**Hand-over note: camera aeroplane for a rental firm**

The customer hires out radio-controlled fixed-wing aeroplanes flown by live video (FPV), for survey practice and filming. Hirers are often beginners, so landings are rough and parts go missing. They need an aeroplane that one person can set up beside a field. Expected volume is 3,000 a year.

- **Payload:** 0.4 kg of camera gear in a box 50 mm wide, 70 mm long and 50 mm high, strapped inside. The trim must not need ballast with or without it.
- **Power:** their stock of 11.1 V, 5 Ah packs, each 145 × 50 × 26 mm and 390 g, with female XT60 plugs. Cruise at 130 W for 0.7 hours. Packs change without tools.
- **Mass:** at most 4 kg at take-off.
- **Size:** span up to 2.2 m. Taken apart for the van, no piece may exceed 1.4 m in length or 0.65 m in width.
- **Setting up:** one person, one hand tool.
- **Flying:** launched by hand, landed on rough grass without a runway. It must stand 3 g turns and 10 g landing shocks, and keep full control at 80 km/h.
- **Pilot's view:** forward, clear of propellers, and steerable at least 70° to each side and 30° up and down.
- **Weather:** dry, dusty, 0 to 35 °C.
- **Repair:** wings and propellers suffer most. The hire desk must be able to exchange them without glue.
- **Price:** works cost up to €400 with flight electronics, without packs and the pilot's handset.

Processes and suppliers are open.

## Design

**What 4 kg and 0.7 hours ask for**

I size everything at the 4 kg limit. Cruising at 15 m/s with a glide ratio of 10 and half the electrical power reaching the air takes 39.2 N / 10 × 15 / 0.5 = 118 W. Video and control electronics add about 6 W, which leaves 6 W for the servos within 130 W. The flight uses 130 × 0.7 = 91 Wh. One pack holds 55 Wh, so the aeroplane carries two in parallel.

The wing has a span of 1.9 m and about 38 dm². Using the full 2.2 m at the same area and taper would shrink the root chord to about 183 mm and a 13% section to 24 mm. Less a 14 mm spar and a 3 mm cover, that leaves 7 mm of foam. The chosen root is 212 mm long and 27 mm thick, and leaves 10 mm.

**Keeping propellers out of the picture and the grass**

A nose propeller would turn in front of the camera. One pusher behind the pod is the real alternative. With the disc area of two 203 mm propellers it would measure 287 mm, and its tips would pass only 13 mm above the tail boom, behind the launcher's hand. Two wing motors win. Their tips clear the pod by about 68 mm and the belly line by 130 mm. A 4 mm plywood plate is let into the pod's rear face; its 44 mm hole circle leaves a single-motor variant open.

Each motor gives 0.15 N m at 11,000 rpm, or 173 W. At 70% efficiency that takes about 22 A at 11.1 V, from a 40 A controller in the nacelle.

**Packs that set the balance**

I want the balance point between 27 and 33% of the root chord. The packs are the largest movable mass. Lying lengthwise in the lower bay, their centre could come no further forward than y 188, measured from the nose. Standing upright, it is at y 148. The difference moves the balance by 0.78 × 40 / 2.6 = 12 mm, almost 6% of the chord, so they stand. Their tops end 3 mm below the canopy's sill, and they lift straight out after one strap is opened.

The payload sits at y 350 behind a door in the port side. The opening is 66 mm high, enough for the 50 mm box. With the empty balance estimated at y 373, the payload moves it by 0.4 × 23 / 3.0 = 3 mm.

**Wings that come off with one bolt**

Each wing slides on to a 12 × 10 mm carbon joiner and a 6 mm rear pin. An eight-pin connector for the motor and a six-pin one for 5 V and signals mate in the same movement. The smaller one finds room ahead of the spar, so its leads cross over the tube, in a 24 mm gap in the foam. Two nylon lugs lap at the centre under one M4 nylon bolt, which only keeps the wings from sliding out; the tubes take the bending.

At 3 g and 4 kg each wing lifts 59 N, centred 0.45 m out. That is 26.5 N m at the middle. The joiner's section modulus is 88 mm³, so the stress is about 300 MPa. This is the most heavily loaded tube and needs a load test.

**A tail that stays on**

Pod, boom and tail travel as one piece, 1.24 m long and 0.57 m wide. A removable boom would pack shorter, but hirers would have to align the tail at each job. The boom is a 20 × 18 mm carbon tube, notched at both ends so that a key and a fork set the tail square.

Full elevator at 80 km/h gives about 302 Pa × 0.11 m² × 0.6 = 20 N, 0.53 m behind the rear former. The tube sees 10.6 N m / 270 mm³ = 39 MPa there, and about 33 MPa at its lead hole before stress concentration. The tube is not the weak point; its seat is. With formers 74 mm apart, the rear one would take 163 N if they worked alone, or 0.9 MPa on the foam under its 60 × 3 mm edge. That is several times what such foam bears. To share that load, the boom is also glued into the pod's solid foam tail, over about 40 mm; its share must be worked out before release, and the former thickened if it falls short.

**Steering at 80 km/h**

I take full dynamic pressure over each surface, acting at a third of its chord. A 12 g servo gives 0.1 N m continuously, and the linkage raises it.

- Elevator: needs 0.106 N m, has 0.124.
- Aileron: needs 0.08 N m, has 0.118.
- Rudder: needs about 0.03 N m, has 0.13.

At full travel the linkage loses a few per cent, which the elevator can still spare. The servos' peak torque is 2.5 times the continuous one. Barbed nylon pin hinges are glued into drilled holes, so the foam itself doesn't flex.

The 8 g pilot's camera needs about 0.001 N m. Two 4 g servos, rated 0.025 N m, pan and tilt it directly, by ±80° and ±35°, behind a vacuum-formed PETG dome.

**Foam outside, plywood inside**

Bead foam moulded in closed tools suits 3,000 aeroplanes a year and forgives rough landings. Hand-built balsa needs too many hours, and laminated shells dent and crack. The foam asks for draft and for hollows that open one way. The pod splits on its centre plane, and the wing is cored from its flat underside. Foam sheet covers, cut on a steel-rule die, close it flush.

Concentrated loads go to birch plywood. Moulded nylon trays would need a tool each. The €400 aim decides against them: fifteen plate shapes come off one laser without tools. For the same reason all four root ribs share one shape, and both boom block halves share one mould. Nylon is moulded only for small parts, such as horns, back plates and lugs. The motors' cross mounts and the camera's brackets are laser-cut aluminium.

**Current, leads and cooling air**

A power board under the canopy has a 60 A fuse for each pack and a 40 A fuse for each motor (not drawn yet), so a shorted controller doesn't take the servos' supply with it. Full packs push the motor current to about 27 A. Two 15 A pins a pole would leave only 10% in the wing connector, and a jammed propeller could overheat them before the 40 A fuse opens. Each pole therefore uses four, or 60 A. That also covers a fuse that is slow to open at 35% overload, or 54 A.

With one pack plugged in, the pins of the other socket would be live, and a full pack would rush into a flat one. An electronic diode behind each socket blocks both. The fuller pack then feeds the motors alone until the two are level, with up to 55 A through its 60 A fuse. That leaves 8% on an estimate, too little for a warm fuse and XT60; the throttle limit that this case needs isn't in the model yet.

Tail leads run inside the boom. The elevator's lead has a plug and a spare loop under the tailplane. Two inlets in each side of the pod feed air past the electronics, and a larger outlet on each side keeps pressure from lifting canopy and door.

**Building and opening it again**

Boards, camera and receiver go on their plates first. Plates and boom are glued into the starboard shell in a jig, the leads are laid, and the port shell closes the pod. Grooves with flared mouths let it find every plate. In each wing the signal leads go in before the spar. Dome, tail and wings follow, and the propellers go on last.

Afterwards the canopy opens on magnets. The power board unscrews through its opening, and a controller comes out through a window under its nacelle. Two screws release the tailplane.

**Check against the brief**

- Payload: met for room, straps and access; the balance, estimated at 32% empty and 31% loaded, is to be checked on the first aircraft.
- 0.7 hours at 130 W: to be tested, also at 0 °C and with worn packs. The packs hold 111 Wh against 91 Wh.
- Mass: to be weighed. I expect 2.6 kg empty and 3.0 kg loaded; dense foam could add 0.4 kg and still stay below 4 kg.
- Span 1.9 m, longest piece 1.24 m, widest 0.57 m: met.
- Packs without tools, wings with one screwdriver: met. Set-up by one person: to be tried.
- Hand launch: to be tested. At 3.0 kg and a lift coefficient of 1.1 it stalls near 11 m/s, so the motors must add to the throw; at 4 kg it is harder. Propellers then run beside the launcher's hand, so a safe grip or a delayed motor start must be settled first.
- 3 g turns and 10 g landings: to be tested, above all joiner, boom seat and pack seat. At 10 g the packs put 77 N, or 0.19 MPa, on the seat's two foam ledges, near the foam's limit. These ledges, and the bare foam beyond the spar's end, need a strength sum first.
- Control at 80 km/h: servo torque met by calculation; flutter to be tested.
- Pilot's view: met for travel, 80° and 35°, with the propellers hidden behind the pod's rim; near full pan a wide lens sees that rim too.
- 0 to 35 °C and dust: to be tested, with the controllers at full throttle.
- Exchange of wings and propellers without glue: met.
- Missing parts: open. Joiner, rear pin, wing bolt and canopy come off loose, and still need cords.
- Price: not costed; parts, labour and tools must be added up before tools are ordered. Plywood plates, shared shapes and standard servos serve it.

Weak spots I accept: fin and rudder are glued, so damage there means bench work.

design.py (build123d, millimetres) builds the pieces and their assembly, and ends with product, the parts list, where each made piece names the folder of its shop programs. Its other words: bodies: what moves as one, the first standing still; joins: how the copies of a body hold; joints: a tree, each at 0 in the pose drawn; stops: copies that meet at the end of a range; loops: pins that close a linkage; cables: drawn only; order: each copy with the way it comes from, and how far; show: about six seconds of the product at work; yearly: how many are made in a year; spec: the ratings, loads, sizes and flows of such a product; drives: what moves each axis; tools: tool points with their payload; balances: it walks, flies, swims or balances. Part 1 of 3:

FILE: design.py
"""Twin-motor foam FPV aeroplane. x runs to the port wing tip, y aft from the nose, z up from the belly."""
import math
from bisect import bisect
from functools import cache
from itertools import accumulate

from build123d import *


GLUE = 0.1  # bond line round what is let into foam
SEAM = 0.4  # gap round doors, lids and the canopy
SHUT_OFF = 3  # lean of faces on which the halves of a mould meet
PLY_PLAY, END_PLAY, LAND, FLARE = 0.3, 1, 1.6, (3, 2.5)  # grooves for plywood: play across and along, depth that is parallel, and the lead-in beyond it
SIDES = {"Port": 1, "Starboard": -1}

# Pod. Rows: y, half width, bottom, top, height of the widest line, fullness above and below it (2 is an ellipse), forward lean.
DOME_Y, DOME_Z, DOME_R, DOME_DEPTH, DOME_LEAN, DOME_WALL = 52, 170, 49, 52, 15, 0.75
UPPER_BAY = [
    (DOME_Y, DOME_R, DOME_Z - DOME_R, DOME_Z + DOME_R, DOME_Z, 2, 2, DOME_LEAN),
    (84, 55, 124, 244, 180, 2.1, 2, 9),
    (150, 63, 130, 263, 192, 2.2, 2.1, 1),
    (238, 68, 135, 272, 200, 2.4, 2.2, 0),
    (318, 69, 140, 272, 205, 2.8, 2.3, 0),
    (438, 69, 150, 270, 210, 3, 2.3, 0),
    (505, 58, 170, 265, 220, 3, 2.4, 0),
    (545, 41, 187, 262, 226, 3, 2.8, 0),
    (561, 32, 194, 259, 228, 3, 3, 0),
]
LOWER_BAY = [
    (95, 5, 102, 138, 120, 2, 2, 0),
    (98, 15, 76, 146, 114, 2.3, 2.1, 0),
    (107, 27, 48, 154, 107, 2.6, 2.3, 0),
    (125, 38, 24, 164, 102, 3, 2.4, 0),
    (155, 46, 8, 174, 100, 3.6, 2.6, 0),
    (195, 50, 1, 180, 100, 4, 2.7, 0),
    (300, 50, 0, 180, 100, 4, 2.7, 0),
    (405, 50, 1, 180, 100, 4, 2.7, 0),
    (455, 49, 4, 160, 86, 3.2, 2.7, 0),
    (505, 45, 11, 113, 66, 2.5, 2.5, 0),
    (560, 36, 27, 94, 61, 2.3, 2.3, 0),
    (590, 24, 41, 81, 61, 2.1, 2.1, 0),
    (602, 14, 47, 75, 61, 2, 2, 0),
]
POD_WALL = 7.5
UPPER_ROOM_END, LOWER_ROOM_START, LOWER_ROOM_END = 548, 116, 560
ROOT_X, FAIRING_X, FAIRING_FLARE = 70, 42, 7
CANOPY_FRONT, CANOPY_REAR, SILL_Z, CANOPY_RAKE = 80, 242, 229, 10
INLETS = [(121, 183, 38, 9, 55), (149, 65, 30, 13, 37)]  # y, z, length, height, and the x from which the mouth flares
INLET_DISH = (14, 5, 16, 12)  # over this run the mouth moves forward, and grows longer and higher
FINGER_NOTCH = (229, 50, 18, 16)  # in each side of the canopy: y, floor, length, height
OUTLET = (492, 196, 44, 20)  # larger than the inlets, so that no pressure lifts canopy and door
CHINE_Z, CHINE_DEPTH = 110, 1.2
DOOR_Y, DOOR_Z, DOOR_X, DOOR_CORNER = (200, 400), (44, CHINE_Z), 41, 10
DOOR_MAGNET, DOOR_LUG_X, DOOR_NOTCH, SCORE_W, SCORE_LEFT = (300, 56), 33, (350, 20, 17), 3, 4
LID_Y, LID_HALF, LID_Z = (296, 338), 20, 267.5
PEGS, PEG_D, PEG_L = [(230, 10), (420, 11), (268, 262), (530, 253)], 7, 6
AERIALS, AERIAL_D = [(283, 326), (503, 280)], 3  # y, top
AERIAL_BOSS = (AERIALS[0][0], 263, 6)  # round the tall aerial's foot: y, z, radius

# Wing. Stations count aft from the root's leading edge, heights up from the flat underside.
SPAN, WING_Y, WING_Z, CHORD, EDGE = 1900, 305, 222, 212, 3.2
RAMP_S, RAMP_H = 146, 18.5  # behind this station the upper face is plane
RAMP = (RAMP_H - EDGE) / (CHORD - RAMP_S)
RIB_T = 1.5
WING_X, KINK_X, TIP_X = ROOT_X + 2 * RIB_T, 555, 860
ROOT_FOIL = (0, 9, 30.5, 0, 0)  # leading edge, its height, crown, rise of the belly, rise of the trailing edge
OUTER_FOIL = (43, 7.5, 23.5, 0, 0)
TIP_FOILS = [(TIP_X, OUTER_FOIL), (882, (47, 8, 23.5, 0.6, 0.3)), (903, (55, 10, 24, 2.6, 1)), (921, (66, 13, 25, 6.5, 2.2)),
             (935, (79, 17, 26.5, 11.5, 3.5)), (945, (95, 21, 28, 17, 4.6)), (SPAN / 2, (114, 24, 28, 21, 5.2))]
AILERON_S, AILERON_X, AILERON_HORN_X = 158, (565, 856), 717
FLAP_MARKS, FLAP_MARK = (252, 357, 462), (26, 2.5, 0.5)  # dents that carry the hinge line on along the inner wing
HINGE_GAP, END_GAP, FLAP_LAND, TAPE_W, TAPE_T = 1.4, 1.5, 8, 20, 0.2
HINGE_D, HINGE_REACH, HINGE_SUNK, HINGE_DRILL, HINGE_BOSS = 2.5, 21.5, 2.4, (2.6, 23), 12
AILERON_HINGES, ELEVATOR_HINGES, RUDDER_HINGES, AILERON_DIP, TAIL_DIP = (585, 700, 842), (30, 160, 272), (125, 205, 270), 21, 9  # places, and the shanks' slant into the foam
AILERON_THROW, ELEVATOR_THROW, RUDDER_THROW, BEVEL_SPARE = 20, 20, 25, 3
SPAR_S, SPAR_H, SPAR_D, SPAR_L = 68, 10.2, 14, 600
JOINER_D, JOINER_L, TUBE_PLAY, STOP_L = 12, 600, 0.1, 15  # spars, sockets and stops are glued with joiner and pin as their jig
PIN_S, PIN_H, PIN_D, SOCKET_D, SOCKET_L = 160, 7.2, 6, 8, 80
PIN_L = 2 * (WING_X + SOCKET_L - 2 * GLUE)
LUG_S, LUG_H, LUG_W, LUG_T, LUG_GRIP, LUG_PLAY, LUG_LEAD = 138, 5, 18, 3, 45, 0.4, (3, 0.35)
LUG_SLOT, LUG_SLIDE = 4.5, 1  # the bolt's slot, and the scatter that it takes up each way along the span
WINDOW_S, WINDOW_H = (86, 112), (4, 16)  # cable way through the roots
MPX, MPX_FRAME, MPX_BACK, MPX_NOSE, MPX_FLOAT = (22, 9), (36, 13, 2), 11, 7, 0.3  # 8-pin MPX connector in each root, which mates as the wing slides home
SIGNAL_S, SIGNAL_LESS, SPAR_WAY = 41, 5, (96, 120, 22)  # 6-pin MPX for 5 V and signals, ahead of the spar: station, and how much shorter it is; its leads' way over the spar: x from and to, height
COVER_T, COVER_LEDGE, WING_SKIN, WEB = 3, 4, 3.6, 4
COVER_FRONT, COVER_REAR, COVER_END = 22, (170, 149), 850
WING_RIBS, OUTER_BAY_X = [WING_X + 3, 160, 285, 405, 526, 678], 728
BOLT_Y = WING_Y + LUG_S

# Nacelles and motors
MOTOR_X, MOTOR_Z, NACELLE_Y, NACELLE_SPLIT = 238, 232, 276, 231.5
NACELLE = [(y, w, z0, z1, MOTOR_Z, 2.2, 2.2, 0) for y, w, z0, z1 in [
    (NACELLE_Y, 27, 205, 259), (284, 30, 199, 264), (304, 34, 190, 270), (338, 36, 185, 274), (378, 35, 186, 273),
    (415, 31, 195, 268), (440, 25, 204, 262), (453, 16, 213, 254), (458, 5, 226, 237)]]
FIREWALL_D, FIREWALL_T, FIREWALL_SUNK = 46, 6, 5
FIREWALL_Y = NACELLE_Y + FIREWALL_SUNK - FIREWALL_T
MOUNT_T, MOUNT_CIRCLE, MOTOR_HOLES = 3, 34, (16, 19)  # hole pattern of 28 mm outrunners
MOTOR_D, MOTOR_BASE, MOTOR_L, ADAPTER_L, PROP_SHAFT, PROP_SHAFT_L = 28, 5, 34, 2, 5, 17
PROP_D, PROP_PITCH, HUB_D, HUB_T, PROP_ANGLE = 203, 152, 14, 8, {1: 15, -1: 82}
SPINNER_D, SPINNER_L, SPINNER_BARREL, SPINNER_THREAD, SPINNER_DRILL, TOMMY_D, TOMMY_AT = 14, 26, 7, 13, 14.5, 2.5, 18.5
ESC_SIZE, ESC_Y, ESC_Z, ESC_BAY, DUCT_HALF = (25, 55, 11), 350, 203, (16, 316, 408), 6
ESC_WINDOW = (28, 378, 430)  # lets the cooling air out, and the controller when it is changed: width, front, rear
LEAD_HOLE = (24, 90, 24)  # in the spar cover: width, station, length

# Boom and tail
BOOM_Z, BOOM_D, BOOM_Y = 61, 20, (478, 1018)
BOOM_KEY, BOOM_NOTCH = 3, 8  # the boom's ends, where it isn't bent, are notched for the front former's key and the tail plate, which set the tail square to the wing
BLOCK_Y, BLOCK_HALF, BLOCK_Z, BLOCK_STEP, BLOCK_KEEL = (715, 789), 22, (45, 84), 73, 11
TAIL_SEAT = [(y, w, z0, z1, BOOM_Z, n, n, 0) for y, w, z0, z1, n in [
    (880, 14, 47, 75, 2), (888, 17, 45, 80, 2.2), (910, 24, 41, 87, 2.5), (968, 31, 35, 89, 2.8), (1028, 32, 33, 85, 3),
    (1080, 30, 35, 81, 3), (1112, 25, 41, 77, 2.8), (1128, 16, 49, 71, 2.5)]]
TAIL_T, TAIL_Z, TAIL_HALF, TAIL_LE, TAIL_CORNER, TAIL_STEP = 12, 69, 285, (1020, 1062), 22, 1039
ELEVATOR_Y, ELEVATOR_CHORD, ELEVATOR_HORN_X = 1196, 43, -4
PAD_HALF, PAD_END, PAD_H, TAIL_SCREW = 52, 1108, 4, (42, 1088)
FIN_Z, FIN_LE, RUDDER_Y, RUDDER_Z, RUDDER_CHORD, RUDDER_HEEL, RUDDER_HORN_Z = (75, 300), (897, 988), 1038, 90, (54, 26), 134, 185
BUSH_D, BUSH_BORE, BUSH_FLANGE, BUSH_T = 7.6, (4.6, 4.2), 18, 1.5
FIN_NOSE, TAIL_NOSE = 0.35, 0.2  # share of the chord that is rounded
TAIL_RIBS, TAIL_COVER_T, TAIL_SKIN = (58, 160, 260), 2, 3.3  # the tailplane is cored out like the wing, for the balance
TIP_HOLE = (1092, 4, 5)  # y, diameter, depth
PLUG_ROOM, TAIL_PLUG = (33, 1044, 1100), (22, 1062)  # room under the pad for the elevator's plug and spare lead
SEAT_ROOMS, SEAT_WALL = [(910, 1003), (1022, 1110)], 4
STRIP, TAIL_STRIP, FIN_STRIP = (1, 6), (1112, 480), (1009, 200)  # carbon strips: section, station and length

# Linkages: along the chord from the hinge line, and out from the horn's seat
HORN_BASE, HORN_W, HORN_FOOT, HORN_T, HORN_PIN, HORN_HOLES, HORN_SCREW = (9, 23), 14, 1.8, 2.8, 3, (8, 14, 20), (17, 4.4)
HORN_CLEAR, BACK_PILOT, MICRO_PLAY, CLEVIS_DRILL = 2.4, 1.7, 0.4, 13
BACK_T, BACK_BOSS, SANDWICH, AILERON_SUNK = 1.5, 4.7, 7, 2.4  # the bosses reach through the foam to the horn
LINK_L, ARM_L, ARM_T, ROD_D, ROD_BEND, ROD_LEG, ROD_THREAD, ROD_SHORT = 60, 16, 2, 1.8, 2.7, 5, 12, 10
KEEPER_REACH, KEEPER_W, KEEPER_T, KEEPER_BARB = 8, 4, 1.5, 0.3
CLEVIS_L, CLEVIS_FORK, CLEVIS_W, CLEVIS_H, CLEVIS_THREAD, CLEVIS_PIN = 17, 6, 6, 4, 11, 1.5
SERVO_L, SERVO_W, SERVO_TOP, SERVO_BOTTOM, SERVO_EAR, SERVO_EARS = 23, 12, -8.5, -30.5, -14.5, 32  # 12 g servo, from the arm's outer face

# Plywood and equipment
BATTERY_FLOOR, PACK_SEAT, UPPER_FLOOR, SHELF, RING_T, FORMER_T, PLATE_T = (29, 3), (78, 3), (144, 2), (192, 2), 4, 3, 3  # underside, thickness
BATTERY_FLOOR_EDGE = [(37, 304), (37, 420)]
PACK_SEAT_EDGE = [(31, 123), (35, 135), (35, 173)]
UPPER_FLOOR_EDGE = [(9, 37), (9, 68), (36, 78), (36, 140), (43, 175), (44, 195), (44, 410), (41, 432)]
SHELF_EDGE = [(64, 300), (64, 362)]
FORMERS = [(BOOM_Y[0] + 4, 84, 30, 100, 22), (LOWER_ROOM_END - FORMER_T - 1, 60, 36, 86, 22)]  # y, width, bottom, top, corner
PACK, PACK_Y, PACK_WELL, COLLAR_Z, COLLAR_T = (50, 145, 26), 148, (56, 52), (72.5, 92, 98), 7
PAYLOAD, PAYLOAD_Y, PAYLOAD_STOP, STOP_TAB = (50, 70, 50), 350, (44, 22), 24  # room in the straps behind the door, at the balance point
STRAP_Y, STRAP_W, STRAP_T, PACK_PAD = (PAYLOAD_Y - 18, PAYLOAD_Y + 18), 20, 1.2, (40, 100, 2.4)
BOARD_SIZE, BOARD_Y, BOARD_T, SPACER_L = (66, 84), 221, 1.6, 4
BOARD_HOLES = [(side * 29, y) for y in (-38, 13) for side in (-1, 1)]  # all under the canopy's opening
OUTLETS, SOCKETS = [(-17, 27), (17, 27)], [(-17, -28), (17, -28)]  # XT60: female for the controllers, male for the packs
SOCKET_PITCH, BOARD_CORNER, BOARD_LEAD, DRIVER_HOLE = 7.2, 3, 36, 8
DIODES, DIODE_SIZE = [(-17, -14), (17, -14)], (14, 10, 1.2)  # one behind each pack's socket
PILOT_Y, PILOT_HOLES, PILOT_SIZE, PAN_LEAD_Y = 98, 30.5, (56, 38, 1.6), 75
FLOOR_WAY = (394, 62, 36)  # y, width, length
PUSHER_SIZE, PUSHER_CIRCLE, PUSHER_T = 46, 44, 4
CANOPY_MAGNET_X, CANOPY_MAGNET_Y, TONGUE = 42, CANOPY_REAR - 12, (20, 34, 2)
MAGNET_D, MAGNET_T = 6, 3
LUG_TOP = WING_Z + LUG_H + LUG_T
SEAT_D, SEAT_Z, SEAT_T, SEAT_FLAT, SEAT_DRAFT, BOLT_L = 16, (LUG_TOP + 1, 270), 1.5, 7.5, 2.5, 10
NUT_PLATE_T, T_NUTS = 6, {3: (4.2, 5, 13, 0.8), 4: (5.5, 6, 15, 1)}  # barrel, its length, flange, its thickness
GIMBAL_Y, CAMERA_Z, TILT_X, CAMERA, BRACKET_T, BRACKET_W, MICRO_EAR_T = 48, 177, -6, (19, 12), 2, 14, 1.2
MICRO_L, MICRO_W, MICRO_SHAFT, MICRO_TOP, MICRO_EAR, MICRO_BOTTOM, MICRO_HOLES, DISC_HOLES = 20, 8.5, 5.5, -5.5, -11.5, -23.5, 25, 6.8
CAMERA_AHEAD, CAMERA_HOLES = 11.5, 5  # a 19 mm camera has two M2 holes in each side
GPS_SIZE, RECEIVER_SIZE = (25, 25, 8), (26, 40, 10)
VTX_SIZE, VTX_Y, WHIP, WHIP_TOP = (30, 48, 14), 714, (10, 696), 218
TIE, TIE_Y = (2.5, 1), (719, 733)  # cable ties round transmitter and block


# ---------------------------------------------------------------- lofted forms

def arc_points(half, high, power):
    """Thirteen evenly spaced points on half a superellipse."""
    turns = [k * math.pi / 400 for k in range(401)]
    fine = [Vector(half * math.copysign(abs(math.cos(t)) ** (2 / power), math.cos(t)), high * abs(math.sin(t)) ** (2 / power) * (0 < k < 400)) for k, t in enumerate(turns)]
    run = [0, *accumulate((b - a).length for a, b in zip(fine, fine[1:]))]
    spots = [(bisect(run, s := run[-1] * k / 12) - 1, s) for k in range(1, 12)]
    return [fine[0], *(fine[i] + (fine[i + 1] - fine[i]) * ((s - run[i]) / (run[i + 1] - run[i])) for i, s in spots), fine[-1]], run[-1] / 12


def section(y, half, z0, z1, mid, above, below, lean):
    plane, edges = Plane(origin=(0, y, mid), x_dir=(1, 0, 0), z_dir=(0, -math.cos(math.radians(lean)), -math.sin(math.radians(lean)))), []
    for high, power in ((z1 - mid, above), (z0 - mid, below)):
        points, step = arc_points(half, high, power)
        ways = [Vector(0, math.copysign(step, way * high), 0) for way in (1, -1)]
        edges.append(Edge.make_spline(points, ways, parameters=list(range(13)), scale=False))
    return Wire(edges).transform_shape(plane.reverse_transform)


def even(rows, count):
    """Rows at even steps, on curves that pass through the given ones and never overshoot them."""
    steps = [math.hypot(b[0] - a[0], max(abs(v - u) for u, v in zip(a[1:4], b[1:4]))) for a, b in zip(rows, rows[1:])]
    rates = [[(v - u) / h for u, v in zip(a, b)] for a, b, h in zip(rows, rows[1:], steps)]
    slopes = [rates[0], *([2 * p * q / (p + q) if p * q > 0 else 0 for p, q in zip(a, b)] for a, b in zip(rates, rates[1:])), rates[-1]]
    out = []
    for i in range(count):
        s, k = i * sum(steps) / (count - 1), 0
        while k < len(steps) - 1 and s > steps[k]:
            s, k = s - steps[k], k + 1
        t, h = s / steps[k], steps[k]
        out.append([(1 + 2 * t) * (1 - t) ** 2 * a + t * (1 - t) ** 2 * h * p + t * t * (3 - 2 * t) * b + t * t * (t - 1) * h * q for a, b, p, q in zip(rows[k], rows[k + 1], slopes[k], slopes[k + 1])])
    return out


def row_at(rows, y):
    fine = even(rows, 200)
    k = min(max(bisect([r[0] for r in fine], y), 1), len(fine) - 1)
    t = (y - fine[k - 1][0]) / (fine[k][0] - fine[k - 1][0])
    return [a + t * (b - a) for a, b in zip(fine[k - 1], fine[k])]


def half_width(rows, y, z):
    _, half, z0, z1, mid, above, below, _ = row_at(rows, y)
    rise, power = ((z - mid) / (z1 - mid), above) if z > mid else ((mid - z) / (mid - z0), below)
    return half * max(1 - rise ** power, 0) ** (1 / power)


def inset(rows, stations, thickness=POD_WALL):
    """The rows of the room inside a wall."""
    out = []
    for y in stations:
        row, ahead, behind = (row_at(rows, y + step) for step in (0, -1, 1))
        wall = [thickness * math.hypot(1, (behind[i] - ahead[i]) / 2) for i in (1, 2, 3)]
        out.append((y, row[1] - wall[0], row[2] + wall[1], row[3] - wall[2], *row[4:]))
    return out


def body(rows, count):
    return Solid.make_loft([section(*row) for row in even(rows, count)])


def foil_curves(nose_s, nose_h, crown, belly, lift):
    """Bezier points of a wing section: upper nose, ramp, trailing edge, underside, lower nose."""
    run, chin = RAMP_S - nose_s, 0.14 * (RAMP_S - nose_s)
    nose, ramp, keel = (nose_s, nose_h), (RAMP_S, RAMP_H + lift), (nose_s + chin, belly)
    return [[nose, (nose_s, nose_h + 0.069 * run), (nose_s + 0.2 * run, crown), (RAMP_S - 0.4 * run, RAMP_H + lift + 0.4 * run * RAMP), ramp],
            [ramp, (CHORD, EDGE + lift)], [(CHORD, EDGE + lift), (CHORD, lift)],
            [(CHORD, lift), ((nose_s + CHORD) / 2, 0.8 * belly), keel],
            [keel, (nose_s + 0.35 * chin, belly), (nose_s, belly + 0.3 * (nose_h - belly)), nose]]


def foil(x, sizes, flat=True, grow=0):
    """A wing section at x; grow swells it, for the root fairing."""
    edges = []
    for k, curve in enumerate(foil_curves(*sizes)):
        points = [Vector(x, WING_Y + s + grow * (3 * s / CHORD - 2.4), WING_Z + h + grow * (h - 14) / 14 - grow * (k == 3 and s == CHORD or k == 2 and h == 0) * 0.6) for s, h in curve]
        edges.append(Edge.make_line(points[0], points[-1]) if len(points) == 2 or k == 3 and flat else Edge.make_bezier(*points))
    return Wire(edges)


def foil_at(x):
    t = max(x - KINK_X, 0) / (TIP_X - KINK_X)
    return [a + t * (b - a) for a, b in zip(ROOT_FOIL, OUTER_FOIL)]


def wing_height(x, s):
    """Height of the upper face."""
    if s >= RAMP_S:
        return EDGE + (CHORD - s) * RAMP
    curve = Edge.make_bezier(*foil_curves(*foil_at(x))[0])
    points = [curve.position_at(k / 40) for k in range(41)]
    k = bisect([p.X for p in points], s)
    a, b = points[k - 1], points[k]
    return a.Y + (b.Y - a.Y) * (s - a.X) / (b.X - a.X)


def blade_section(plane, nose, back, bevel, rounded, half=TAIL_T / 2):
    """Tail section on a plane whose x runs aft: an elliptic nose, flat sides, and a hinge bevel that leaves the +y skin longest."""
    run = rounded * (back - nose)
    at = lambda s, h: plane.from_local_coords((s, h))
    nose_curve = lambda side: Edge.make_bezier(at(nose, 0), at(nose, 0.6 * side * half), at(nose + 0.4 * run, side * half), at(nose + run, side * half))
    corners = [at(nose + run, half), at(back, half), at(back - 2 * half * math.tan(math.radians(bevel)), -half), at(nose + run, -half)]
    return Wire([nose_curve(1), *(Edge.make_line(a, b) for a, b in zip(corners, corners[1:])), nose_curve(-1)])


def flap_points(chord, bevel, half=TAIL_T / 2):
    """Rudder or elevator section from the hinge line; the hinge is on the +y skin."""
    land, front = FLAP_LAND, HINGE_GAP / 2
    return [(front, half), (land, half), (chord, EDGE / 2), (chord, -EDGE / 2), (land, -half), (front + 2 * half * math.tan(math.radians(bevel)), -half)]


def slab(x, y, z):
    """A box between two values on each axis."""
    return Solid.make_box(*(abs(b - a) for a, b in (x, y, z)), Plane((min(x), min(y), min(z))))


def both_sides(edge):
    return [*edge, *((-x, y) for x, y in reversed(edge))]


def middle(pair):
    return sum(pair) / 2


def length(pair):
    return pair[1] - pair[0]


def other_side(piece):
    with BuildPart() as mirrored:
        add(piece.mirror(Plane.YZ))
    return mirrored.part


AILERON_BEVEL, ELEVATOR_BEVEL, RUDDER_BEVEL = (throw / 2 + BEVEL_SPARE for throw in (AILERON_THROW, ELEVATOR_THROW, RUDDER_THROW))
DOME_PLANE = Plane(origin=(0, DOME_Y, DOME_Z), x_dir=(1, 0, 0), z_dir=(0, -math.cos(math.radians(DOME_LEAN)), -math.sin(math.radians(DOME_LEAN))))


@cache
def upper_skin():
    return body(UPPER_BAY, 24)


@cache
def lower_skin():
    return body(LOWER_BAY, 40)


@cache
def pod_skin():
    with BuildPart() as pod:
        add(upper_skin())
        add(lower_skin())
        add(Solid.make_loft([foil(FAIRING_X, ROOT_FOIL, grow=FAIRING_FLARE), foil(ROOT_X, ROOT_FOIL)], ruled=True))
    return pod.part


@cache
def wing_skin():
    with BuildPart() as wing:
        extrude(Face(foil(WING_X, ROOT_FOIL)), KINK_X - WING_X, dir=(1, 0, 0))
        add(Solid.make_loft([foil(KINK_X, ROOT_FOIL), foil(TIP_X, OUTER_FOIL)], ruled=True))
        add(Solid.make_loft([foil(x, sizes, flat=False) for x, sizes in TIP_FOILS]))
        with BuildSketch(Plane((0, WING_Y + AILERON_S, WING_Z + AILERON_H), (1, 0, 0), (0, RAMP, 1))), Locations(*[(x, 0) for x in FLAP_MARKS]):
            SlotOverall(*FLAP_MARK[:2])
        extrude(amount=FLAP_MARK[2], both=True, mode=Mode.SUBTRACT)
    return wing.part


@cache
def fin_skin(grow=0):
    planes = [Plane(origin=(0, 0, z), x_dir=(0, 1, 0), z_dir=(0, 0, 1)) for z in (FIN_Z[0] - grow, FIN_Z[1])]
    return Solid.make_loft([blade_section(plane, nose - grow, RUDDER_Y - HINGE_GAP / 2 + grow, RUDDER_BEVEL, FIN_NOSE, TAIL_T / 2 + grow) for plane, nose in zip(planes, FIN_LE)], ruled=True)


def tail_nose(x):
    return TAIL_LE[0] + length(TAIL_LE) * abs(x) / TAIL_HALF


@cache
def tailplane_skin():
    def cut(x, set_back=0):
        plane = Plane(origin=(x, 0, TAIL_Z), x_dir=(0, 1, 0), z_dir=(1, 0, 0))
        return blade_section(plane, tail_nose(x) + set_back, ELEVATOR_Y - HINGE_GAP / 2, ELEVATOR_BEVEL, TAIL_NOSE)
    corner = TAIL_HALF - TAIL_CORNER
    with BuildPart() as tail:
        add(Solid.make_loft([cut(-corner), cut(0), cut(corner)], ruled=True))
        for side in (1, -1):
            add(Solid.make_loft([cut(side * (corner + TAIL_CORNER * math.sin(a)), TAIL_CORNER * (1 - math.cos(a))) for a in map(math.radians, (0, 20, 40, 58, 74))]))
    return tail.part


# ---------------------------------------------------------------- linkage geometry

AFT, BASE = Vector(0, 1, 0), (Align.CENTER, Align.CENTER, Align.MIN)
TOP = (Align.CENTER, Align.CENTER, Align.MAX)
AILERON_H = EDGE + (CHORD - AILERON_S) * RAMP
TAIL_PIVOT, TAIL_SHAFT = TAIL_T / 2 - HINGE_SUNK, 4  # a tail surface's hinge line and its servo's shaft, from its middle plane


class Linkage:
    """Where servo, pushrod and horn stand. hinge: a point of the hinge line in the horn's plane; out: the horn's side; shaft: the way the
    servo's shaft points; seat, axle: heights of the horn's seat and the servo's shaft over the hinge line; pivots: the hinges' places along
    that line; inward: from the hinged skin into the foam; dips: how far their front and rear shanks slant that way."""

    def __init__(self, hinge, out, shaft, seat, axle, hole, throw, pivots, inward, dips):
        self.hinge, self.out, self.shaft, self.throw = Vector(hinge), Vector(out), Vector(shaft), throw
        self.ratio = (seat + hole) / ARM_L
        self.pin = self.hinge + AFT * HORN_PIN + self.out * (seat + hole)
        reach = math.sqrt(LINK_L ** 2 - (seat + hole - axle - ARM_L) ** 2)
        self.axle = self.hinge + AFT * (HORN_PIN - reach) + self.out * axle - self.shaft * ROD_BEND
        self.eye = self.axle + self.out * ARM_L
        along = self.pin - self.eye - self.shaft * ROD_BEND
        self.case = Plane(self.axle, -AFT, self.shaft)
        self.arm = Plane(self.axle, self.out, self.shaft)
        self.rod = Plane(self.eye, along, self.shaft)
        self.clevis = Plane(self.pin, along, self.shaft)
        self.horn = Plane(self.hinge + self.out * seat, AFT, self.out)
        self.back = Plane(self.hinge + self.out * (seat - SANDWICH), AFT, self.out)
        knuckles = [self.hinge + self.shaft * (pivot - self.hinge.dot(self.shaft)) for pivot in pivots]
        self.forks, self.tongues = ([Plane(knuckle, self.shaft, AFT * (way * math.cos(dip)) + Vector(inward) * math.sin(dip)) for knuckle in knuckles]
                                    for way, dip in zip((-1, 1), map(math.radians, dips)))

    def screws(self):
        return [self.horn.location * Pos(HORN_SCREW[0], side * HORN_SCREW[1], HORN_FOOT - 0.06) for side in (1, -1)]


def aileron_linkage(side):
    pivot = AILERON_H - HINGE_SUNK
    return Linkage((side * AILERON_HORN_X, WING_Y + AILERON_S, WING_Z + pivot), (0, 0, -1), (side, 0, 0), pivot - AILERON_SUNK, pivot - SERVO_W / 2, HORN_HOLES[0], AILERON_THROW,
                   AILERON_HINGES, (0, 0, -1), (0, AILERON_DIP))


LINKAGES = {
    "port aileron": aileron_linkage(1),
    "starboard aileron": aileron_linkage(-1),
    "elevator": Linkage((ELEVATOR_HORN_X, ELEVATOR_Y, TAIL_Z + TAIL_PIVOT), (0, 0, 1), (-1, 0, 0), SANDWICH / 2 - TAIL_PIVOT, TAIL_SHAFT - TAIL_PIVOT, HORN_HOLES[2], ELEVATOR_THROW,
                        [side * x for x in ELEVATOR_HINGES for side in (1, -1)], (0, 0, -1), (TAIL_DIP, TAIL_DIP)),
    "rudder": Linkage((-TAIL_PIVOT, RUDDER_Y, RUDDER_HORN_Z), (1, 0, 0), (0, 0, 1), SANDWICH / 2 + TAIL_PIVOT, TAIL_SHAFT + TAIL_PIVOT, HORN_HOLES[1], RUDDER_THROW,
                      RUDDER_HINGES, (1, 0, 0), (TAIL_DIP, TAIL_DIP)),
}


def drilled(planes, d, depth):
    """Blind holes along each plane's z."""
    return [Solid.make_cylinder(d / 2, depth + 2, plane.offset(-2)) for plane in planes]


def servo_outline(play=0.15):
    """The servo lying flat, with the well for its arm: forward of the shaft, and along the shaft."""
    near, far, ear = -SERVO_W / 2 - play, SERVO_L - SERVO_W / 2 + play, (SERVO_EARS - SERVO_L) / 2
    low, high, well = SERVO_EAR - play, SERVO_EAR + 2 + play, ROD_BEND + 2.5
    return [(near, SERVO_BOTTOM - play), (far, SERVO_BOTTOM - play), (far, low), (far + ear, low), (far + ear, high), (far, high), (far, SERVO_TOP + play),
            (9, SERVO_TOP + play), (9, well), (near - ear, well), (near - ear, low), (near, low)]


def servo_pocket(link):
    floor = link.axle - link.out * (SERVO_W / 2)
    return Solid.extrude(Face(Wire.make_polygon([floor - AFT * a + link.shaft * b for a, b in servo_outline()])), link.out * (SERVO_W + 2))


def horn_seats(link):
    """Flat seats for horn and back plate, and the two holes between them."""
    with BuildPart() as seats:
        for plane, way in ((link.horn, 1), (link.back, -1)):
            with BuildSketch(plane), Locations((middle(HORN_BASE), 0)):
                Rectangle(length(HORN_BASE) + 0.4, HORN_W + 0.4)
            extrude(amount=7 * way)
        with BuildSketch(link.back.offset(-1)), Locations((HORN_SCREW[0], 0)), GridLocations(0, 2 * HORN_SCREW[1], 1, 2):
            Circle(BACK_BOSS / 2 + GLUE)
        extrude(amount=SANDWICH + 2)
    return seats.part


def groove(a, b, out, width=2.4):
    """A lead's groove whose floor runs from a to b."""
    a, b, out = Vector(a), Vector(b), Vector(out)
    across = (b - a).cross(out).normalized() * (width / 2)
    return Solid.extrude(Face(Wire.make_polygon([a - across, b - across, b + across, a + across])), out * 10)


# ---------------------------------------------------------------- pod

def canopy_profile(gap=0):
    return [(CANOPY_FRONT + gap, SILL_Z), (CANOPY_REAR - gap, SILL_Z), (CANOPY_REAR - gap + 60 * math.tan(math.radians(CANOPY_RAKE)), SILL_Z + 60), (CANOPY_FRONT + gap, SILL_Z + 60)]


@cache
def upper_room():
    mouth = DOME_R - POD_WALL
    return body([(DOME_Y - 2.6, mouth, DOME_Z - mouth, DOME_Z + mouth, DOME_Z, 2, 2, DOME_LEAN), *inset(UPPER_BAY, [*(row[0] for row in UPPER_BAY[1:-2]), UPPER_ROOM_END])], 16)


def tray(edge, level, play=0):
    with BuildPart() as plate:
        with BuildSketch(Plane.XY.offset(level[0] - play)):
            Polygon(*both_sides([(x + play, y + math.copysign(play, y - middle((edge[0][1], edge[-1][1])))) for x, y in edge]), align=None)
        extrude(amount=level[1] + 2 * play)
    return plate.part


def tray_groove(edge, level, land=LAND):
    """The plate lies on the groove's lower face; the mouth flares, so that the second shell finds the edge."""
    low, high = level[0] - GLUE / 2, sum(level) + PLY_PLAY

    def cut(x, y):
        half = [(x - land - FLARE[0], low - FLARE[1]), (x - land, low), (x + PLY_PLAY, low), (x + PLY_PLAY, high), (x - land, high), (x - land - FLARE[0], high + FLARE[1])]
        return Wire.make_polygon([(across, y, z) for across, z in both_sides(half)])
    (x0, y0), *between, (x1, y1) = edge
    return Solid.make_loft([cut(x0, y0 - END_PLAY), *(cut(*point) for point in between), cut(x1, y1 + END_PLAY)], ruled=True)


def former_groove(y, width, bottom, top, corner):
    def outline(at, less):
        with BuildSketch(Plane.XZ.offset(-at)) as edge, Locations((0, (bottom + top) / 2)):
            RectangleRounded(width - 2 * less, top - bottom - 2 * less, corner - less)
        return edge.sketch.wire()
    front, rear = y - PLY_PLAY, y + FORMER_T + GLUE / 2
    mouths = [Solid.make_loft([outline(face, LAND), outline(face + way * FLARE[1], LAND + FLARE[0])], ruled=True) for face, way in ((front, -1), (rear, 1))]
    return [Solid.extrude(Face(outline(front, -GLUE)), (0, rear - front, 0)), *mouths]


def inlet(y, z, long, high, knee):
    run, ahead, longer, higher = INLET_DISH
    with BuildPart() as mouth:
        for x, share in ((12, 0), (knee, 0), (knee + run, 1)):
            with BuildSketch(Plane.YZ.offset(x)), Locations((y - share * ahead, z)):
                Ellipse((long + share * longer) / 2, (high + share * higher) / 2)
        loft(ruled=True)
    return mouth.part


def arch(wide, high):
    """A notch for a finger, standing on the sketch's x axis."""
    with BuildSketch() as notch:
        with BuildLine():
            crown = ThreePointArc((wide / 2, high - wide / 2), (0, high), (-wide / 2, high - wide / 2))
            Polyline(crown @ 1, (-wide / 2 - 0.6, -1), (wide / 2 + 0.6, -1), crown @ 0)
        make_face()
    return notch.sketch


NUT_PLATE_EDGE, NUT_PLATE = [(64, BOLT_Y - 11), (64, BOLT_Y + 11)], (WING_Z + LUG_H - NUT_PLATE_T, NUT_PLATE_T)
MAGNET_STRIP_EDGE, MAGNET_STRIP = [(60, CANOPY_MAGNET_Y - 11), (60, CANOPY_MAGNET_Y + 11)], (SILL_Z - PLATE_T, PLATE_T)
POD_END, PUSHER_Z = UPPER_BAY[-1][0], UPPER_BAY[-1][4]


def door_lug(x):
    """The lip behind the door that carries its magnet."""
    return slab(x, (DOOR_MAGNET[0] - 11, DOOR_MAGNET[0] + 11), (DOOR_Z[0] - 8, DOOR_MAGNET[1] + 7))


def door_opening():
    with BuildPart() as opening:
        with BuildSketch(Plane.YZ.offset(DOOR_LUG_X - 8)), Locations((middle(DOOR_Y), middle(DOOR_Z))):
            RectangleRounded(length(DOOR_Y) + SEAM, length(DOOR_Z) + SEAM, DOOR_CORNER)
        extrude(amount=35)
        add(door_lug((0, DOOR_X)), mode=Mode.SUBTRACT)
        with Locations(Plane.YZ.offset(DOOR_X)), Locations(DOOR_MAGNET):
            Cylinder(MAGNET_D / 2 + GLUE / 2, 2 * MAGNET_T)
    return opening.part


def door_score():
    """The starboard door is left shut: a groove inside marks where a builder may cut it free."""
    with BuildPart() as score:
        with BuildSketch(Plane.YZ.offset(DOOR_LUG_X - 8)), Locations((middle(DOOR_Y), middle(DOOR_Z))):
            RectangleRounded(length(DOOR_Y) + SCORE_W, length(DOOR_Z) + SCORE_W, DOOR_CORNER + SCORE_W / 2)
            RectangleRounded(length(DOOR_Y) - SCORE_W, length(DOOR_Z) - SCORE_W, DOOR_CORNER - SCORE_W / 2, mode=Mode.SUBTRACT)
        extrude(amount=35)
        add(Pos(-SCORE_LEFT, 0, 0) * lower_skin(), mode=Mode.INTERSECT)
    return score.part


@cache
def pod_outside(door):
    """One side's skin, drawn to port, with all that is sunk into it from outside."""
    with BuildPart() as chine:
        stations = [LOWER_BAY[0][0] + step for step in (CHINE_DEPTH, 3, 7, 15, 30, 55, 85, 116)]
        with BuildSketch(Plane.XY.offset(CHINE_Z - CHINE_DEPTH / 2)):
            with BuildLine():
                floor = Spline(*[(half_width(LOWER_BAY, y - CHINE_DEPTH * (y < 115), CHINE_Z + 10 * (y < 100)) - CHINE_DEPTH * (y > 115), y) for y in stations])
                Polyline(floor @ 1, (60, stations[-1]), (60, 85), (-2, 85), (-2, stations[0]), floor @ 0)
            make_face()
        extrude(amount=CHINE_DEPTH)
    with BuildPart() as pod:
        add(pod_skin())
        with BuildSketch(Plane.YZ):
            Polygon(*canopy_profile(), align=None)
        extrude(amount=90, both=True, mode=Mode.SUBTRACT)
        add([chine.part, door_opening()] if door else chine.part, mode=Mode.SUBTRACT)
        add([inlet(*sizes) for sizes in INLETS], mode=Mode.SUBTRACT)
        with BuildSketch(Plane.YZ.offset(12)):
            with Locations(OUTLET[:2]):
                Ellipse(OUTLET[2] / 2, OUTLET[3] / 2)
            with Locations((WING_Y, WING_Z)):
                add(root_holes(0.2, (length(WINDOW_S), length(WINDOW_H))))
        extrude(amount=ROOT_X, mode=Mode.SUBTRACT)
        add(frame_pocket((ROOT_X - MPX_FRAME[2] - PLY_PLAY, ROOT_X + 1)), mode=Mode.SUBTRACT)
    return pod.part


@cache
def pod_inside(door):
    """Both bays, and the grooves, seats and sockets that open on the centre plane."""
    with BuildPart() as rooms:
        add(upper_room())
        add(body(inset(LOWER_BAY, [LOWER_ROOM_START, *(row[0] for row in LOWER_BAY[3:-3]), LOWER_ROOM_END]), 22))
        with BuildSketch(Plane.YZ):
            with Locations(*PEGS):
                Circle(PEG_D + 1)
            with Locations(AERIAL_BOSS[:2]):
                Circle(AERIAL_BOSS[2])
        extrude(amount=80, both=True, mode=Mode.SUBTRACT)
        add([slab((-80, 80), (BOLT_Y - 13, BOLT_Y + 13), (SEAT_Z[0], 290)),  # rib round the bolt seat
             slab((-80, 80), (DOME_Y, CANOPY_FRONT - 1), (SILL_Z, 290)),  # pad over the canopy's tongue
             slab((-80, 80), (LID_Y[0] - 4, LID_Y[1] + 4), (LID_Z - 4.5, 290))], mode=Mode.SUBTRACT)  # ledge under the lid
        with BuildSketch(Plane.YZ):  # collar round the packs' feet, with a lead-in behind them
            rear = PACK_Y + PACK_WELL[1] / 2
            Polygon((LOWER_ROOM_START - 1, COLLAR_Z[0]), (rear + COLLAR_T, COLLAR_Z[0]), (rear + COLLAR_T, COLLAR_Z[2]), (rear + COLLAR_T / 2, COLLAR_Z[2]), (rear - 1, COLLAR_Z[1]),
                    (LOWER_ROOM_START - 1, COLLAR_Z[1]), align=None)
        extrude(amount=80, both=True, mode=Mode.SUBTRACT)
        with BuildSketch(Plane.XY.offset(COLLAR_Z[0] - 1)), Locations((0, PACK_Y)):
            RectangleRounded(*PACK_WELL, 4)
        extrude(amount=sum(UPPER_FLOOR) + 5 - COLLAR_Z[0])
        if door:
            add(door_lug((DOOR_LUG_X, 60)), mode=Mode.SUBTRACT)
        else:
            add(door_score())
        for edge, level in ((BATTERY_FLOOR_EDGE, BATTERY_FLOOR), (UPPER_FLOOR_EDGE[2:], UPPER_FLOOR), (SHELF_EDGE, SHELF), (NUT_PLATE_EDGE, NUT_PLATE), (MAGNET_STRIP_EDGE, MAGNET_STRIP)):
            add(tray_groove(edge, level))
        add(tray_groove(PACK_SEAT_EDGE, PACK_SEAT, land=4))
        add([part for sizes in FORMERS for part in former_groove(*sizes)])
        add(slab((-LID_HALF - SEAM, LID_HALF + SEAM), (LID_Y[0] - SEAM, LID_Y[1] + SEAM), (LID_Z, LID_Z + 8)))
        with Locations((0, middle(LID_Y), LID_Z)):
            Box(GPS_SIZE[0] + 3, GPS_SIZE[1] + 5, 14)
        with Locations(*[(0, y, 250) for y, top in AERIALS]):
            Cylinder(AERIAL_D / 2 + GLUE / 2, 26, align=BASE)
        with Locations((0, BOLT_Y, SEAT_Z[0] - 1)):
            Cone(seat_radius(SEAT_Z[0] - 1) + GLUE / 2, seat_radius(SEAT_Z[1] + 3) + GLUE / 2, length(SEAT_Z) + 4, align=BASE)
        with BuildSketch(Plane.XZ.offset(1 - LOWER_ROOM_END + FORMER_T)), Locations((0, BOOM_Z)):
            Circle(BOOM_D / 2 + GLUE)
        extrude(amount=-50)
        with BuildSketch(Plane.XZ.offset(PUSHER_T - POD_END)), Locations((0, PUSHER_Z)):
            RectangleRounded(PUSHER_SIZE + GLUE, PUSHER_SIZE + GLUE, 8)
        extrude(amount=-PUSHER_T - 2)
        with Locations(Plane.XZ.offset(-UPPER_ROOM_END)), Locations((0, PUSHER_Z)):
            Cylinder(6, 22)
    return rooms.part


def pegs(play=0):
    with BuildPart() as studs:
        with BuildSketch(Plane.YZ.offset(-1)), Locations(*PEGS):
            Circle(PEG_D / 2 + play)
        extrude(amount=PEG_L + 1 + 4 * play, taper=3)
    return studs.part


def pod_half(door):
    with BuildPart() as shell:
        add(pod_outside(door))
        add(pod_inside(door), mode=Mode.SUBTRACT)
        add(slab((0, 100), (0, 700), (-10, 300)), mode=Mode.INTERSECT)
    return shell.part


def make_port_shell():
    with BuildPart() as shell:
        add(pod_half(door=True))
        add(pegs(GLUE), mode=Mode.SUBTRACT)
    return shell.part


def make_starboard_shell():
    with BuildPart() as shell:
        add(pod_half(door=False).mirror(Plane.YZ))
        add(pegs())
    return shell.part


def make_door():
    with BuildPart() as door:
        with BuildSketch(Plane.YZ.offset(DOOR_X)), Locations((middle(DOOR_Y), middle(DOOR_Z))):
            RectangleRounded(length(DOOR_Y) - SEAM, length(DOOR_Z) - SEAM, DOOR_CORNER - SEAM)
            with Locations((DOOR_NOTCH[0] - middle(DOOR_Y), -length(DOOR_Z) / 2)):
                add(arch(*DOOR_NOTCH[1:]), mode=Mode.SUBTRACT)
        extrude(amount=15)
        add(lower_skin(), mode=Mode.INTERSECT)
        with Locations(Plane.YZ.offset(DOOR_X)), Locations(DOOR_MAGNET):
            Cylinder(MAGNET_D / 2 + GLUE / 2, 2 * MAGNET_T, mode=Mode.SUBTRACT)
    return door.part


@cache
def canopy_outside():
    with BuildPart() as canopy:
        with BuildSketch(Plane.YZ):
            Polygon(*canopy_profile(SEAM), align=None)
        extrude(amount=90, both=True)
        add(upper_skin(), mode=Mode.INTERSECT)
    return canopy.part


@cache
def canopy_inside():
    with BuildPart() as room:
        add(slab((-90, 90), (CANOPY_FRONT + 26, CANOPY_MAGNET_Y - 14), (SILL_Z - 2, 290)))
        add(upper_room(), mode=Mode.INTERSECT)
        with Locations((0, CANOPY_MAGNET_Y, SILL_Z)), GridLocations(2 * CANOPY_MAGNET_X, 0, 2, 1):
            Cylinder(MAGNET_D / 2 + GLUE / 2, 2 * MAGNET_T)
        for side in (1, -1):
            with BuildSketch(Plane.YZ.offset(side * FINGER_NOTCH[1])), Locations((FINGER_NOTCH[0], SILL_Z)):
                add(arch(*FINGER_NOTCH[2:]))
            extrude(amount=side * 40)
    return room.part


def make_canopy():
    with BuildPart() as canopy:
        add(canopy_outside())
        add(canopy_inside(), mode=Mode.SUBTRACT)
    return canopy.part


def make_gps_lid():
    with BuildPart() as lid:
        add(slab((-LID_HALF, LID_HALF), LID_Y, (LID_Z, LID_Z + 10)))
        add(upper_skin(), mode=Mode.INTERSECT)
    return lid.part


def dome_form(wall):
    """The dome, less a wall: a skirt with 3 degrees of draft over the ring, and an elliptic cap."""
    foot, lean = DOME_R - wall, math.tan(math.radians(3))
    knee, crown = (foot - RING_T * lean, RING_T), DOME_DEPTH - wall
    with BuildPart() as form:
        with BuildSketch(Plane.XZ):
            with BuildLine():
                Polyline((0, crown), (0, 0), (foot, 0), knee)
                Bezier(knee, (knee[0] - 0.52 * crown * lean, RING_T + 0.52 * crown), (0.52 * foot, crown), (0, crown))
            make_face()
        revolve(axis=Axis.Z)
    return form.part


def make_dome():
    with BuildPart() as dome:
        add(dome_form(0))
        add(dome_form(DOME_WALL), mode=Mode.SUBTRACT)
    return dome.part


def make_dome_ring():
    with BuildPart() as ring:
        with BuildSketch():
            Circle(DOME_R - DOME_WALL - 0.4)
            Circle(DOME_R - POD_WALL, mode=Mode.SUBTRACT)
        extrude(amount=RING_T)
    return ring.part


def make_canopy_tongue():
    with BuildPart() as tongue:
        with BuildSketch():
            RectangleRounded(*TONGUE[:2], 4)
        extrude(amount=TONGUE[2])
    return tongue.part


def make_magnet_strip():
    with BuildPart() as strip:
        add(tray(MAGNET_STRIP_EDGE, (0, PLATE_T)))
        with Locations((0, CANOPY_MAGNET_Y)), GridLocations(2 * CANOPY_MAGNET_X, 0, 2, 1):
            Hole(MAGNET_D / 2 + GLUE / 2)
        with Locations(*[(x, BOARD_Y + y) for x, y in BOARD_HOLES[2:]]):  # a driver reaches the power board's rear screws through these
            Hole(DRIVER_HOLE / 2)
        with BuildSketch(), Locations((0, CANOPY_MAGNET_Y)):
            SlotOverall(40, 12)
        extrude(amount=PLATE_T, mode=Mode.SUBTRACT)
    return strip.part


STOP_Y = PAYLOAD_Y - PAYLOAD[1] / 2 - PLATE_T / 2


def strap_slots(across):
    with BuildSketch() as slots:
        with GridLocations(across + 3, 0, 2, 1):
            RectangleRounded(3, STRAP_W + 2, 1)
    return slots.sketch


def make_battery_floor():
    """Carries the payload, in two straps and against a stop."""
    with BuildPart() as floor:
        add(tray(BATTERY_FLOOR_EDGE, (0, BATTERY_FLOOR[1])))
        with BuildSketch():
            with Locations(*[(0, y) for y in STRAP_Y]):
                add(strap_slots(PAYLOAD[0]))
            with Locations((0, STOP_Y)):
                Rectangle(STOP_TAB + 2 * GLUE, PLATE_T + 2 * GLUE)
            with Locations((0, PAYLOAD_Y + 17)), GridLocations(0, 46, 1, 2):
                RectangleRounded(30, 38, 6)
        extrude(amount=BATTERY_FLOOR[1], mode=Mode.SUBTRACT)
    return floor.part


def make_payload_stop():
    with BuildPart() as stop:
        with BuildSketch():
            Rectangle(*PAYLOAD_STOP, align=(Align.CENTER, Align.MIN))
            fillet(vertices().group_by(Axis.Y)[-1], 12)
            Rectangle(STOP_TAB, BATTERY_FLOOR[1], align=(Align.CENTER, Align.MAX))
        extrude(amount=PLATE_T)
    return stop.part


def make_pack_seat():
    with BuildPart() as seat:
        add(tray(PACK_SEAT_EDGE, (0, PACK_SEAT[1])))
        with BuildSketch(), Locations((0, PACK_Y)):
            add(strap_slots(2 * PACK[2]))
            RectangleRounded(34, 22, 6)
        extrude(amount=PACK_SEAT[1], mode=Mode.SUBTRACT)
    return seat.part


def make_upper_floor():
    with BuildPart() as floor:
        add(tray(UPPER_FLOOR_EDGE, (0, UPPER_FLOOR[1])))
        with BuildSketch():
            with Locations((0, GIMBAL_Y + MICRO_SHAFT)):
                Rectangle(MICRO_W + MICRO_PLAY, MICRO_L + MICRO_PLAY)
            with Locations((0, PAN_LEAD_Y)):
                RectangleRounded(9, 5.5, 1)
            with Locations((0, PILOT_Y)), GridLocations(PILOT_HOLES, PILOT_HOLES, 2, 2):
                Circle(T_NUTS[3][0] / 2 + GLUE / 2)
            with Locations((0, PACK_Y)):
                RectangleRounded(*PACK_WELL, 4)
            with Locations((0, BOARD_Y)), Locations(*BOARD_HOLES):
                Circle(T_NUTS[3][0] / 2 + GLUE / 2)
            with Locations((0, BOARD_Y - 7)):
                RectangleRounded(42, 48, 8)
            with Locations((0, FLOOR_WAY[0])):
                RectangleRounded(*FLOOR_WAY[1:], 8)
            with Locations((0, 308)), GridLocations(0, 64, 1, 2):
                RectangleRounded(FLOOR_WAY[1], 56, 8)
        extrude(amount=UPPER_FLOOR[1], mode=Mode.SUBTRACT)
    return floor.part


def make_shelf():
    with BuildPart() as shelf:
        add(tray(SHELF_EDGE, (0, SHELF[1])))
        with BuildSketch(), Locations((0, SHELF_Y)), GridLocations(72, 0, 2, 1):
            RectangleRounded(32, 44, 8)
        extrude(amount=SHELF[1], mode=Mode.SUBTRACT)
    return shelf.part


def boom_former(y, width, bottom, top, corner):
    with BuildPart() as plate:
        with BuildSketch():
            with Locations((0, (bottom + top) / 2 - BOOM_Z)):
                RectangleRounded(width, top - bottom, corner)
            Circle(BOOM_D / 2 + GLUE, mode=Mode.SUBTRACT)
        extrude(amount=FORMER_T)
    return plate.part


def make_front_former():
    with BuildPart() as plate:
        add(boom_former(*FORMERS[0]))
        with Locations((0, BOOM_D / 2 + GLUE)):
            Box(BOOM_KEY, 2, FORMER_T, align=BASE)
        with BuildSketch(), Locations((0, 4)), GridLocations(50, 0, 2, 1):
            SlotOverall(38, 16, rotation=90)
        extrude(amount=FORMER_T, mode=Mode.SUBTRACT)
    return plate.part


def make_rear_former():
    return boom_former(*FORMERS[1])


def make_pusher_firewall():
    with BuildPart() as wall:
        with BuildSketch():
            RectangleRounded(PUSHER_SIZE, PUSHER_SIZE, 8)
            Circle(6, mode=Mode.SUBTRACT)
            with PolarLocations(PUSHER_CIRCLE / 2, 4, 45):  # cross mount of a 35 mm outrunner
                Circle(2, mode=Mode.SUBTRACT)
        extrude(amount=PUSHER_T)
    return wall.part


def make_nut_plate():
    with BuildPart() as plate:
        add(tray(NUT_PLATE_EDGE, (0, NUT_PLATE_T)))
        with Locations((0, BOLT_Y)):
            Hole(T_NUTS[4][0] / 2 + GLUE / 2)
        with BuildSketch(), Locations((0, BOLT_Y)), GridLocations(72, 0, 2, 1):
            SlotOverall(40, 10)
        extrude(amount=NUT_PLATE_T, mode=Mode.SUBTRACT)
    return plate.part


def seat_radius(z):
    return SEAT_D / 2 - (SEAT_Z[1] - z) * math.tan(math.radians(SEAT_DRAFT))


def make_bolt_seat():
    """A well that leads the bolt down to the lugs. It stands clear of them: the head clamps them straight to the nut plate."""
    high, foot = length(SEAT_Z), seat_radius(SEAT_Z[0])
    with BuildPart() as seat:
        with BuildSketch(Plane.XZ):
            Polygon((foot - SEAT_T, 0), (foot, 0), (SEAT_D / 2, high), (SEAT_D / 2 - SEAT_T, high), align=None)
        revolve(axis=Axis.Z)
        split(bisect_by=Plane((SEAT_FLAT, 0, high), z_dir=(1, 0, -math.tan(math.radians(1)))), keep=Keep.BOTTOM)  # room for the gate's scar
    return seat.part


SHELF_Y = middle([y for _, y in SHELF_EDGE])

# ---------------------------------------------------------------- wing

def root_holes(play, window):
    """Joiner, connectors, lug and rear pin, as they pass the wing's root."""
    with BuildSketch() as holes:
        with Locations((SPAR_S, SPAR_H)):
            Circle(JOINER_D / 2 + play)
        with Locations((PIN_S, PIN_H)):
            Circle(PIN_D / 2 + play)
        with Locations((middle(WINDOW_S), middle(WINDOW_H))):
            RectangleRounded(*window, 1)
        with Locations((SIGNAL_S, middle(WINDOW_H))):
            RectangleRounded(window[0] - SIGNAL_LESS, window[1], 1)
        with Locations((LUG_S, LUG_H + LUG_T / 2)):
            Rectangle(LUG_W + 2 * LUG_PLAY, LUG_T + 2 * LUG_PLAY)
    return holes.sketch


def frame_pocket(x, low=WING_Z + middle(WINDOW_H) - MPX_FRAME[1] / 2 - 0.5):
    """Room behind a root rib for the connectors' frames."""
    top, half = WING_Z + middle(WINDOW_H) + MPX_FRAME[1] / 2 + 0.5, MPX_FRAME[0] / 2 + 0.5
    return [slab(x, (WING_Y + s - reach, WING_Y + s + reach), (low, top)) for s, reach in ((middle(WINDOW_S), half), (SIGNAL_S, half - SIGNAL_LESS / 2))]


def make_root_rib():
    upper, ramp, _, _, lower = foil_curves(*ROOT_FOIL)
    shrink = lambda points: [(0.6 + s, 0.6 + h * 0.95) for s, h in points]
    end = CHORD - 6
    with BuildPart() as rib:
        with BuildSketch():
            with BuildLine():
                Bezier(*shrink(upper))
                Polyline(*shrink([ramp[0], (end, wing_height(WING_X, end)), (end, 0), lower[0]]))
                Bezier(*shrink(lower))
            make_face()
            add(root_holes(0.1, [size + 2 * MPX_FLOAT for size in MPX]), mode=Mode.SUBTRACT)
        extrude(amount=RIB_T)
    return rib.part


def cover_outline(play=0):
    front, step = lambda x: WING_Y + foil_at(x)[0] + COVER_FRONT - play, WING_RIBS[4] + WEB / 2 + play
    root, end, (inner, outer) = WING_X - 20 * play, COVER_END + play, (WING_Y + s + play for s in COVER_REAR)
    return [(root, front(root)), (KINK_X, front(KINK_X)), (end, front(end)), (end, outer), (step, outer), (step, inner), (root, inner)]


def wing_bay(x0, x1, front, rear):
    """A pocket between two ribs, with drafted sides and a ceiling that follows the skin."""
    def cut(x):
        start = max(front, foil_at(x)[0] + COVER_FRONT + COVER_LEDGE)
        stations = [start + 0.5 + (rear - start - 1) * k / 4 for k in range(5)]
        ceiling = [Vector(x, WING_Y + s, WING_Z + wing_height(x, s) - WING_SKIN - 0.3 * (s < SPAR_S)) for s in stations]
        corners = [ceiling[-1], Vector(x, WING_Y + rear, WING_Z + 1), Vector(x, WING_Y + start, WING_Z + 1), ceiling[0]]
        return Wire([Edge.make_spline(ceiling), *(Edge.make_line(a, b) for a, b in zip(corners, corners[1:]))])
    return Solid.make_loft([cut(x0), cut(x1)], ruled=True)


def tube_channel(s, h, d, long):
    with BuildPart() as channel:
        with BuildSketch(Plane.YZ.offset(WING_X - 1)):
            with BuildLine():
                roof = ThreePointArc((WING_Y + s - d / 2 - GLUE, WING_Z + h), (WING_Y + s, WING_Z + h + d / 2 + GLUE), (WING_Y + s + d / 2 + GLUE, WING_Z + h))
                Polyline(roof @ 1, (WING_Y + s + d / 2 + 2 * GLUE, WING_Z + 1), (WING_Y + s - d / 2 - 2 * GLUE, WING_Z + 1), roof @ 0)
            make_face()
        extrude(amount=long + 1 + GLUE)
    return channel.part


def aileron_section(way):
    """The aileron (way 1), or the wing's cut-out for it (way -1)."""
    front, spare = AILERON_S + way * HINGE_GAP / 2, way < 0
    top, lean = wing_height(WING_X, front), way * math.tan(math.radians(AILERON_BEVEL))
    points = [(front - spare * lean, top + spare), (front + (top + spare) * lean, -spare), (CHORD + 3 * spare, -spare), (CHORD + 3 * spare, EDGE + 2 * spare)]
    return [(WING_Y + s, WING_Z + h) for s, h in points]


def aileron_cut_out():
    with BuildPart() as cut_out:
        with BuildSketch(Plane.YZ.offset(AILERON_X[0] - 1)):
            Polygon(*aileron_section(-1), align=None)
        extrude(amount=length(AILERON_X) + 2, dir=(1, 0, 0))
        with BuildSketch(Plane.XY.offset(WING_Z - 1)), Locations((middle(AILERON_X), WING_Y + CHORD + 1)):
            Rectangle(length(AILERON_X) + 1, CHORD / 2, align=(Align.CENTER, Align.MAX))
        extrude(amount=RAMP_H + 2, taper=SHUT_OFF, mode=Mode.INTERSECT)
    return cut_out.part


@cache
def wing_inside():
    """All that opens on the underside: the cover's rebate, bays, channels, the servo's pocket and the aileron's cut-out."""
    web, rear = SPAR_D / 2 + WEB, [s - COVER_LEDGE for s in COVER_REAR]
    with BuildPart() as rooms:
        spans = [(a + WEB / 2, b - WEB / 2) for a, b in zip(WING_RIBS, WING_RIBS[1:])]
        add([wing_bay(*span, 0, SPAR_S - web) for span in spans])
        add([wing_bay(*span, SPAR_S + web, end) for span, end in zip(spans, (LUG_S - LUG_W / 2 - WEB, *rear[:1] * 3, rear[1]))])
        add(wing_bay(OUTER_BAY_X, COVER_END - COVER_LEDGE, 0, rear[1]))
        with Locations(*[(x, WING_Y + AILERON_S, WING_Z) for x in AILERON_HINGES]):  # solid foam round the hinges' shanks
            Box(HINGE_BOSS, 2 * (HINGE_DRILL[1] + WEB), 2 * CHORD, mode=Mode.SUBTRACT)
        with BuildSketch(Plane.XY.offset(WING_Z - 1)):
            Polygon(*cover_outline(GLUE), align=None)
        extrude(amount=COVER_T + 1)
        add(frame_pocket((WING_X - 1, WING_X + MPX_BACK), WING_Z + 1))
        add([tube_channel(SPAR_S, SPAR_H, SPAR_D, SPAR_L), tube_channel(PIN_S, PIN_H, SOCKET_D, SOCKET_L),
             slab((WING_X - 1, WING_X + LUG_GRIP + 1), (BOLT_Y - LUG_W / 2 - GLUE, BOLT_Y + LUG_W / 2 + GLUE), (WING_Z + 1, WING_Z + LUG_H + LUG_T))])
        add(slab((WING_X - 1, AILERON_HORN_X - ROD_BEND + SERVO_BOTTOM + 5), (WING_Y + WINDOW_S[0] - 4, WING_Y + WINDOW_S[1]), (WING_Z + 1, WING_Z + WINDOW_H[1] - 2.5)))
        add(slab(SPAR_WAY[:2], (WING_Y + SPAR_S - web - 1, WING_Y + SPAR_S + web + 1), (WING_Z + 1, WING_Z + SPAR_WAY[2])))  # the signal leads cross over the spar
        add(servo_pocket(LINKAGES["port aileron"]))
        add(aileron_cut_out())
    return rooms.part


@cache
def make_port_wing():
    with BuildPart() as wing:
        add(wing_skin())
        add(wing_inside(), mode=Mode.SUBTRACT)
        add(drilled(LINKAGES["port aileron"].forks, *HINGE_DRILL), mode=Mode.SUBTRACT)
    return wing.part


def make_starboard_wing():
    return other_side(make_port_wing())


def make_spar_cover():
    link = LINKAGES["port aileron"]
    with BuildPart() as cover:
        with BuildSketch():
            Polygon(*cover_outline(), align=None)
            with Locations((MOTOR_X, WING_Y + LEAD_HOLE[1])):
                RectangleRounded(LEAD_HOLE[0], LEAD_HOLE[2], 4, mode=Mode.SUBTRACT)
            with Locations((link.axle.X + (SERVO_BOTTOM + ROD_BEND + 2) / 2, link.axle.Y + (SERVO_W - SERVO_L) / 2)):
                RectangleRounded(ROD_BEND + 4 - SERVO_BOTTOM, SERVO_EARS + 2, 2, mode=Mode.SUBTRACT)
        extrude(amount=COVER_T)
    return cover.part


@cache
def aileron_blank():
    with BuildPart() as aileron:
        with BuildSketch(Plane.YZ.offset(AILERON_X[0] + END_GAP)):
            Polygon(*aileron_section(1), align=None)
        extrude(amount=length(AILERON_X) - 2 * END_GAP, dir=(1, 0, 0))
        add(horn_seats(LINKAGES["port aileron"]), mode=Mode.SUBTRACT)
    return aileron.part


def make_port_aileron():
    with BuildPart() as aileron:
        add(aileron_blank())
        add(drilled(LINKAGES["port aileron"].tongues, *HINGE_DRILL), mode=Mode.SUBTRACT)
    return aileron.part


def make_starboard_aileron():
    return other_side(make_port_aileron())
